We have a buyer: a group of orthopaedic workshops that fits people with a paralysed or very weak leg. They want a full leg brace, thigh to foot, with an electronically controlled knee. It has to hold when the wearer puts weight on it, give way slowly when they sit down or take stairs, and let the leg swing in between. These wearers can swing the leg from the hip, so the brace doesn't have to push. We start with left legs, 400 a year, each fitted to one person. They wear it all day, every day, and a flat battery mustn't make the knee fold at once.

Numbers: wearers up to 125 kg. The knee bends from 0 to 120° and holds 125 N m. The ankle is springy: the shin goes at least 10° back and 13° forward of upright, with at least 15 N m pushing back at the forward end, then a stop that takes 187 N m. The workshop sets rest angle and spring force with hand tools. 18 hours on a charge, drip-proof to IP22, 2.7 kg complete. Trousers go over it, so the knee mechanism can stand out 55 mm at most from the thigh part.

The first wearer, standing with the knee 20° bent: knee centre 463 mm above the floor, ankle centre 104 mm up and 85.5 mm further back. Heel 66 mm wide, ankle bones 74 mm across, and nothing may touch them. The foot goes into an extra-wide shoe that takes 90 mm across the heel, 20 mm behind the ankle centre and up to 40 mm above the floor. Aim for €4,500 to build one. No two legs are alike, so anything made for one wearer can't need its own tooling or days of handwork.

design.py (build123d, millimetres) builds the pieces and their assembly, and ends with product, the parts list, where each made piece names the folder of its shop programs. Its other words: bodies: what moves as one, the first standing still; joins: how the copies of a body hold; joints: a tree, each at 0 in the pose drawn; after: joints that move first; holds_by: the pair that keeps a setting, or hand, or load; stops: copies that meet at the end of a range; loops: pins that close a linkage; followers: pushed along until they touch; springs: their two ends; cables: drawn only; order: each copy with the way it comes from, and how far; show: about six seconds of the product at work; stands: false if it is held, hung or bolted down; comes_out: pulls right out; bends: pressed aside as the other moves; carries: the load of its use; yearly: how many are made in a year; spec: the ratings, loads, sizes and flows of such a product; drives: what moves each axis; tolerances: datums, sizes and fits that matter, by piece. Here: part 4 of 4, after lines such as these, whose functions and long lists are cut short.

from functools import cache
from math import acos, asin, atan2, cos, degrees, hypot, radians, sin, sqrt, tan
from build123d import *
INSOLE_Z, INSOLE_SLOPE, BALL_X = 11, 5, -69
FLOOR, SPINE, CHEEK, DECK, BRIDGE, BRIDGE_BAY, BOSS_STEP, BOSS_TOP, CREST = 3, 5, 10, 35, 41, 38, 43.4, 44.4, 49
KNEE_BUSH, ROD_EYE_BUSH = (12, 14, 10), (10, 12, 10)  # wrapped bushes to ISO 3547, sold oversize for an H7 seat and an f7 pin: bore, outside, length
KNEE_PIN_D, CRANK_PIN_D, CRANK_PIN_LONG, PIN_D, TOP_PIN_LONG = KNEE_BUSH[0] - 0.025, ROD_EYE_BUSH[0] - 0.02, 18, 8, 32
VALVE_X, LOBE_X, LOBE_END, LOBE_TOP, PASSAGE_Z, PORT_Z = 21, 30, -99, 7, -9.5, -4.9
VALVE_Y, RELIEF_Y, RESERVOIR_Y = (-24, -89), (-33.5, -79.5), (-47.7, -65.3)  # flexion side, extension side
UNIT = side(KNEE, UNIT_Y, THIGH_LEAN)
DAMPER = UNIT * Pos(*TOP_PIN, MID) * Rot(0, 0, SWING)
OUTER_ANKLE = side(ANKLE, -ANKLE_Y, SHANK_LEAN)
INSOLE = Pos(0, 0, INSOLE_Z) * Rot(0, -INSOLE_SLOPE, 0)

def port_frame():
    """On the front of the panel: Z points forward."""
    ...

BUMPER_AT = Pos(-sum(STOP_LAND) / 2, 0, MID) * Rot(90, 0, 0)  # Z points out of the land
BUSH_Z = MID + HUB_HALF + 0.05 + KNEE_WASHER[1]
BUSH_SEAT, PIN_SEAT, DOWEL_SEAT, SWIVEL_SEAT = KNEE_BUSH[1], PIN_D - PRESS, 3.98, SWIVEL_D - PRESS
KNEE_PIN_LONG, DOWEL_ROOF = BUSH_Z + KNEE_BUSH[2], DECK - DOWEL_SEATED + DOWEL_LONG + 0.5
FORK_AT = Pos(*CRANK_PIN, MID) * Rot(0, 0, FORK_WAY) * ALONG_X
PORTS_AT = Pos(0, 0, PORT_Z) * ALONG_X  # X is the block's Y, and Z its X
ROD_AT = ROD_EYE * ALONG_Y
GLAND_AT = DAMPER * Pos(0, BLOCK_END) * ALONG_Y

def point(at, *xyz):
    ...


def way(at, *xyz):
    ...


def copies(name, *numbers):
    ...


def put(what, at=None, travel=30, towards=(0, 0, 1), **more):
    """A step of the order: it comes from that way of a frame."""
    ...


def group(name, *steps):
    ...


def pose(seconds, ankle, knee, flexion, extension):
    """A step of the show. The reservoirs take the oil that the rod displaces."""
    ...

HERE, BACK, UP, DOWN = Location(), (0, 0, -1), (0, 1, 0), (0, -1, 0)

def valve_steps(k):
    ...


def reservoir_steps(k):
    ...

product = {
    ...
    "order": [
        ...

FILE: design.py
        group("knee unit",
              put("Frame-1"), put("Knee bush-1", UNIT, 40), put(["Top pin-1", "Bridge dowel-1", "Vibrator-1"], UNIT, 45), put("Extension bumper-1", UNIT * BUMPER_AT, 12),
              put("Knee thrust washer-1", UNIT, 35),
              group("linkage",
                    put("Cylinder block-1"), put(["Spherical bearing race-1", "Spherical bearing ball-1"], DAMPER, 25),
                    put(copies("Valve sleeve", 1, 2), DAMPER, 25),  # each is then lapped to its spool, and the block is flushed
                    put([*copies("Relief valve", 1, 2), *copies("Port plug", 1, 2)], DAMPER * PORTS_AT, 25), put("Gallery plug-1", DAMPER, 12, UP), put("Thermistor-1", DAMPER, 15),
                    *valve_steps(1), *valve_steps(2), *reservoir_steps(1), *reservoir_steps(2), put("Reservoir lid-1", DAMPER, 10), put(copies("Small screw", 1, 2), DAMPER, 12),
                    # The piston is tightened against the eye before it goes into the cylinder, so no tool grips the rod
                    group("piston", put("Rod eye-1"), put("Rod eye bush-1", DAMPER, 15), put("Piston rod-1", ROD_AT, 15),
                          group("gland", put("Gland-1"), put("Rod seal-1", GLAND_AT, 15), put("Seal keeper-1", GLAND_AT, 10), put("Rod wiper-1", in_place="opened"),
                                put("Gland O-ring-1", in_place="opened")),
                          put("@gland", ROD_AT, 60), put("Piston-1", ROD_AT, 20), put("Guide band-1", in_place="opened"), put("Piston seal-1", in_place="opened")),
                    put("@piston", DAMPER, 70, DOWN), put("Fill screw-1", DAMPER, 8, DOWN),
                    group("arm", put("Lower arm-1"), put("Knee pin-1", UNIT, 45), put("Angle magnet-1", UNIT, 15, BACK)), put("@arm", UNIT * FORK_AT, 40, BACK),
                    put("Crank pin-1", UNIT, 25)),
              put("@linkage", UNIT, 60), put("Knee thrust washer-2", UNIT, 20),
              put("Main board-1", UNIT, 40), put(copies("Small screw", 3, 4), UNIT, 15), put("Cell cradle-1", UNIT, 35), put(copies("Medium screw", 1, 2), UNIT, 30),
              group("bridge", put("Bridge-1"), put("Knee bush-2", UNIT, 20, BACK), put(["Strain gauge-1", "Servo board-1"], UNIT, 10),
                    put(copies("Servo board screw", 1, 2), UNIT, 10)),
              put("@bridge", UNIT, 25), put(copies("Bridge screw", 1, 2), UNIT, 20), put("Battery-1", UNIT, 30),
              group("sensor", put("Sensor cap-1"), put("Angle encoder board-1", UNIT, 10)), put("@sensor", UNIT, 15, BACK), put(copies("Medium screw", 3, 4), UNIT, 15, BACK),
              put("Knee cover-1", UNIT, 55), put(copies("Pin cap", 3, 4), UNIT, 12), put("Front panel-1", UNIT, 55), put(copies("Panel screw", 1, 2), UNIT, 15, BACK),
              put("Port flap-1", UNIT * port_frame(), 10)),
        put("@knee unit", UNIT, 30), put(copies("Thigh mounting screw", 1, 2, 3), UNIT, 65), put(copies("Shank mounting screw", 1, 2), UNIT, 40),
        put("Arm cover-1", UNIT, 50), put(["Arm cover screw-1", *copies("Arm tip screw", 1, 2)], UNIT, 25),
    ],
    "show": [
        pose(0.9, -24, -18, 0, 50), pose(0.2, -24, -18, 64, 0), pose(0.9, -2, 0, 64, 0), pose(0.2, 0, 0, 20, 0), pose(0.8, 0, 40, 20, 0),
        pose(0.2, 0, 40, 62, 0), pose(1.2, -12, 75, 62, 0), pose(0.3, -12, 75, 90, 0), pose(1.3, 0, 0, 0, 0),
    ],
    # The wrapped bushes' seats are H7, and their pins f7; each pin is drawn in the middle of its band
    "tolerances": {
        **{name: {"features": [{"at": [0, 0, z], "d": d, "size": "H7"}]}
           for name, z, d in (("Frame", CHEEK / 2, BUSH_SEAT), ("Bridge", BUSH_Z + KNEE_BUSH[2] / 2, BUSH_SEAT), ("Rod eye", 0, ROD_EYE_BUSH[1]))},
        **{name: {"features": [{"at": [d / 2, 0, long / 2], "size": "js6"}]} for name, d, long in (("Knee pin", KNEE_PIN_D, KNEE_PIN_LONG), ("Crank pin", CRANK_PIN_D, CRANK_PIN_LONG))},
    },
    "stands": False,
    # The wearer stands on the sole, sits into the thigh shell against the locked knee, and leans on the shin against the ankle's stop
    "carries": [{"on": ["Foot pad-1"], "newtons": 1230}, {"on": ["Thigh pad-1"], "newtons": 1230}, {"on": ["Shank pad-1"], "newtons": 800, "way": way(OUTER_ANKLE, -1, 0, 0)}],
    "spec": {
        "grams": 2700,
        "size": [None, None, 773], "volts": 3.6, "watts": 0.4, "run_hours": 18, "ip": 22,
        "loads": [{"joint": "knee", "newton_metres": 125}, {"joint": "ankle", "newton_metres": 187}, {"in": "Cylinder block-1", "bar": 260},
                  {"on": "Stirrup-1", "newtons": 1230, "way": [0, 0, 1], "at": point(INSOLE, BALL_X, 0, -2)}],
        "flows": [{"of": "oil", "bar": 260, "in": point(DAMPER, 12, y, PORT_Z), "out": point(DAMPER, VALVE_X, reservoir + 5 * sign, PASSAGE_Z),
                   "open": {name: 0}, "shut": {name: 90}, "bore": 2} for name, y, reservoir, sign in zip(("flexion valve", "extension valve"), VALVE_Y, RESERVOIR_Y, (1, -1))],
    },
}
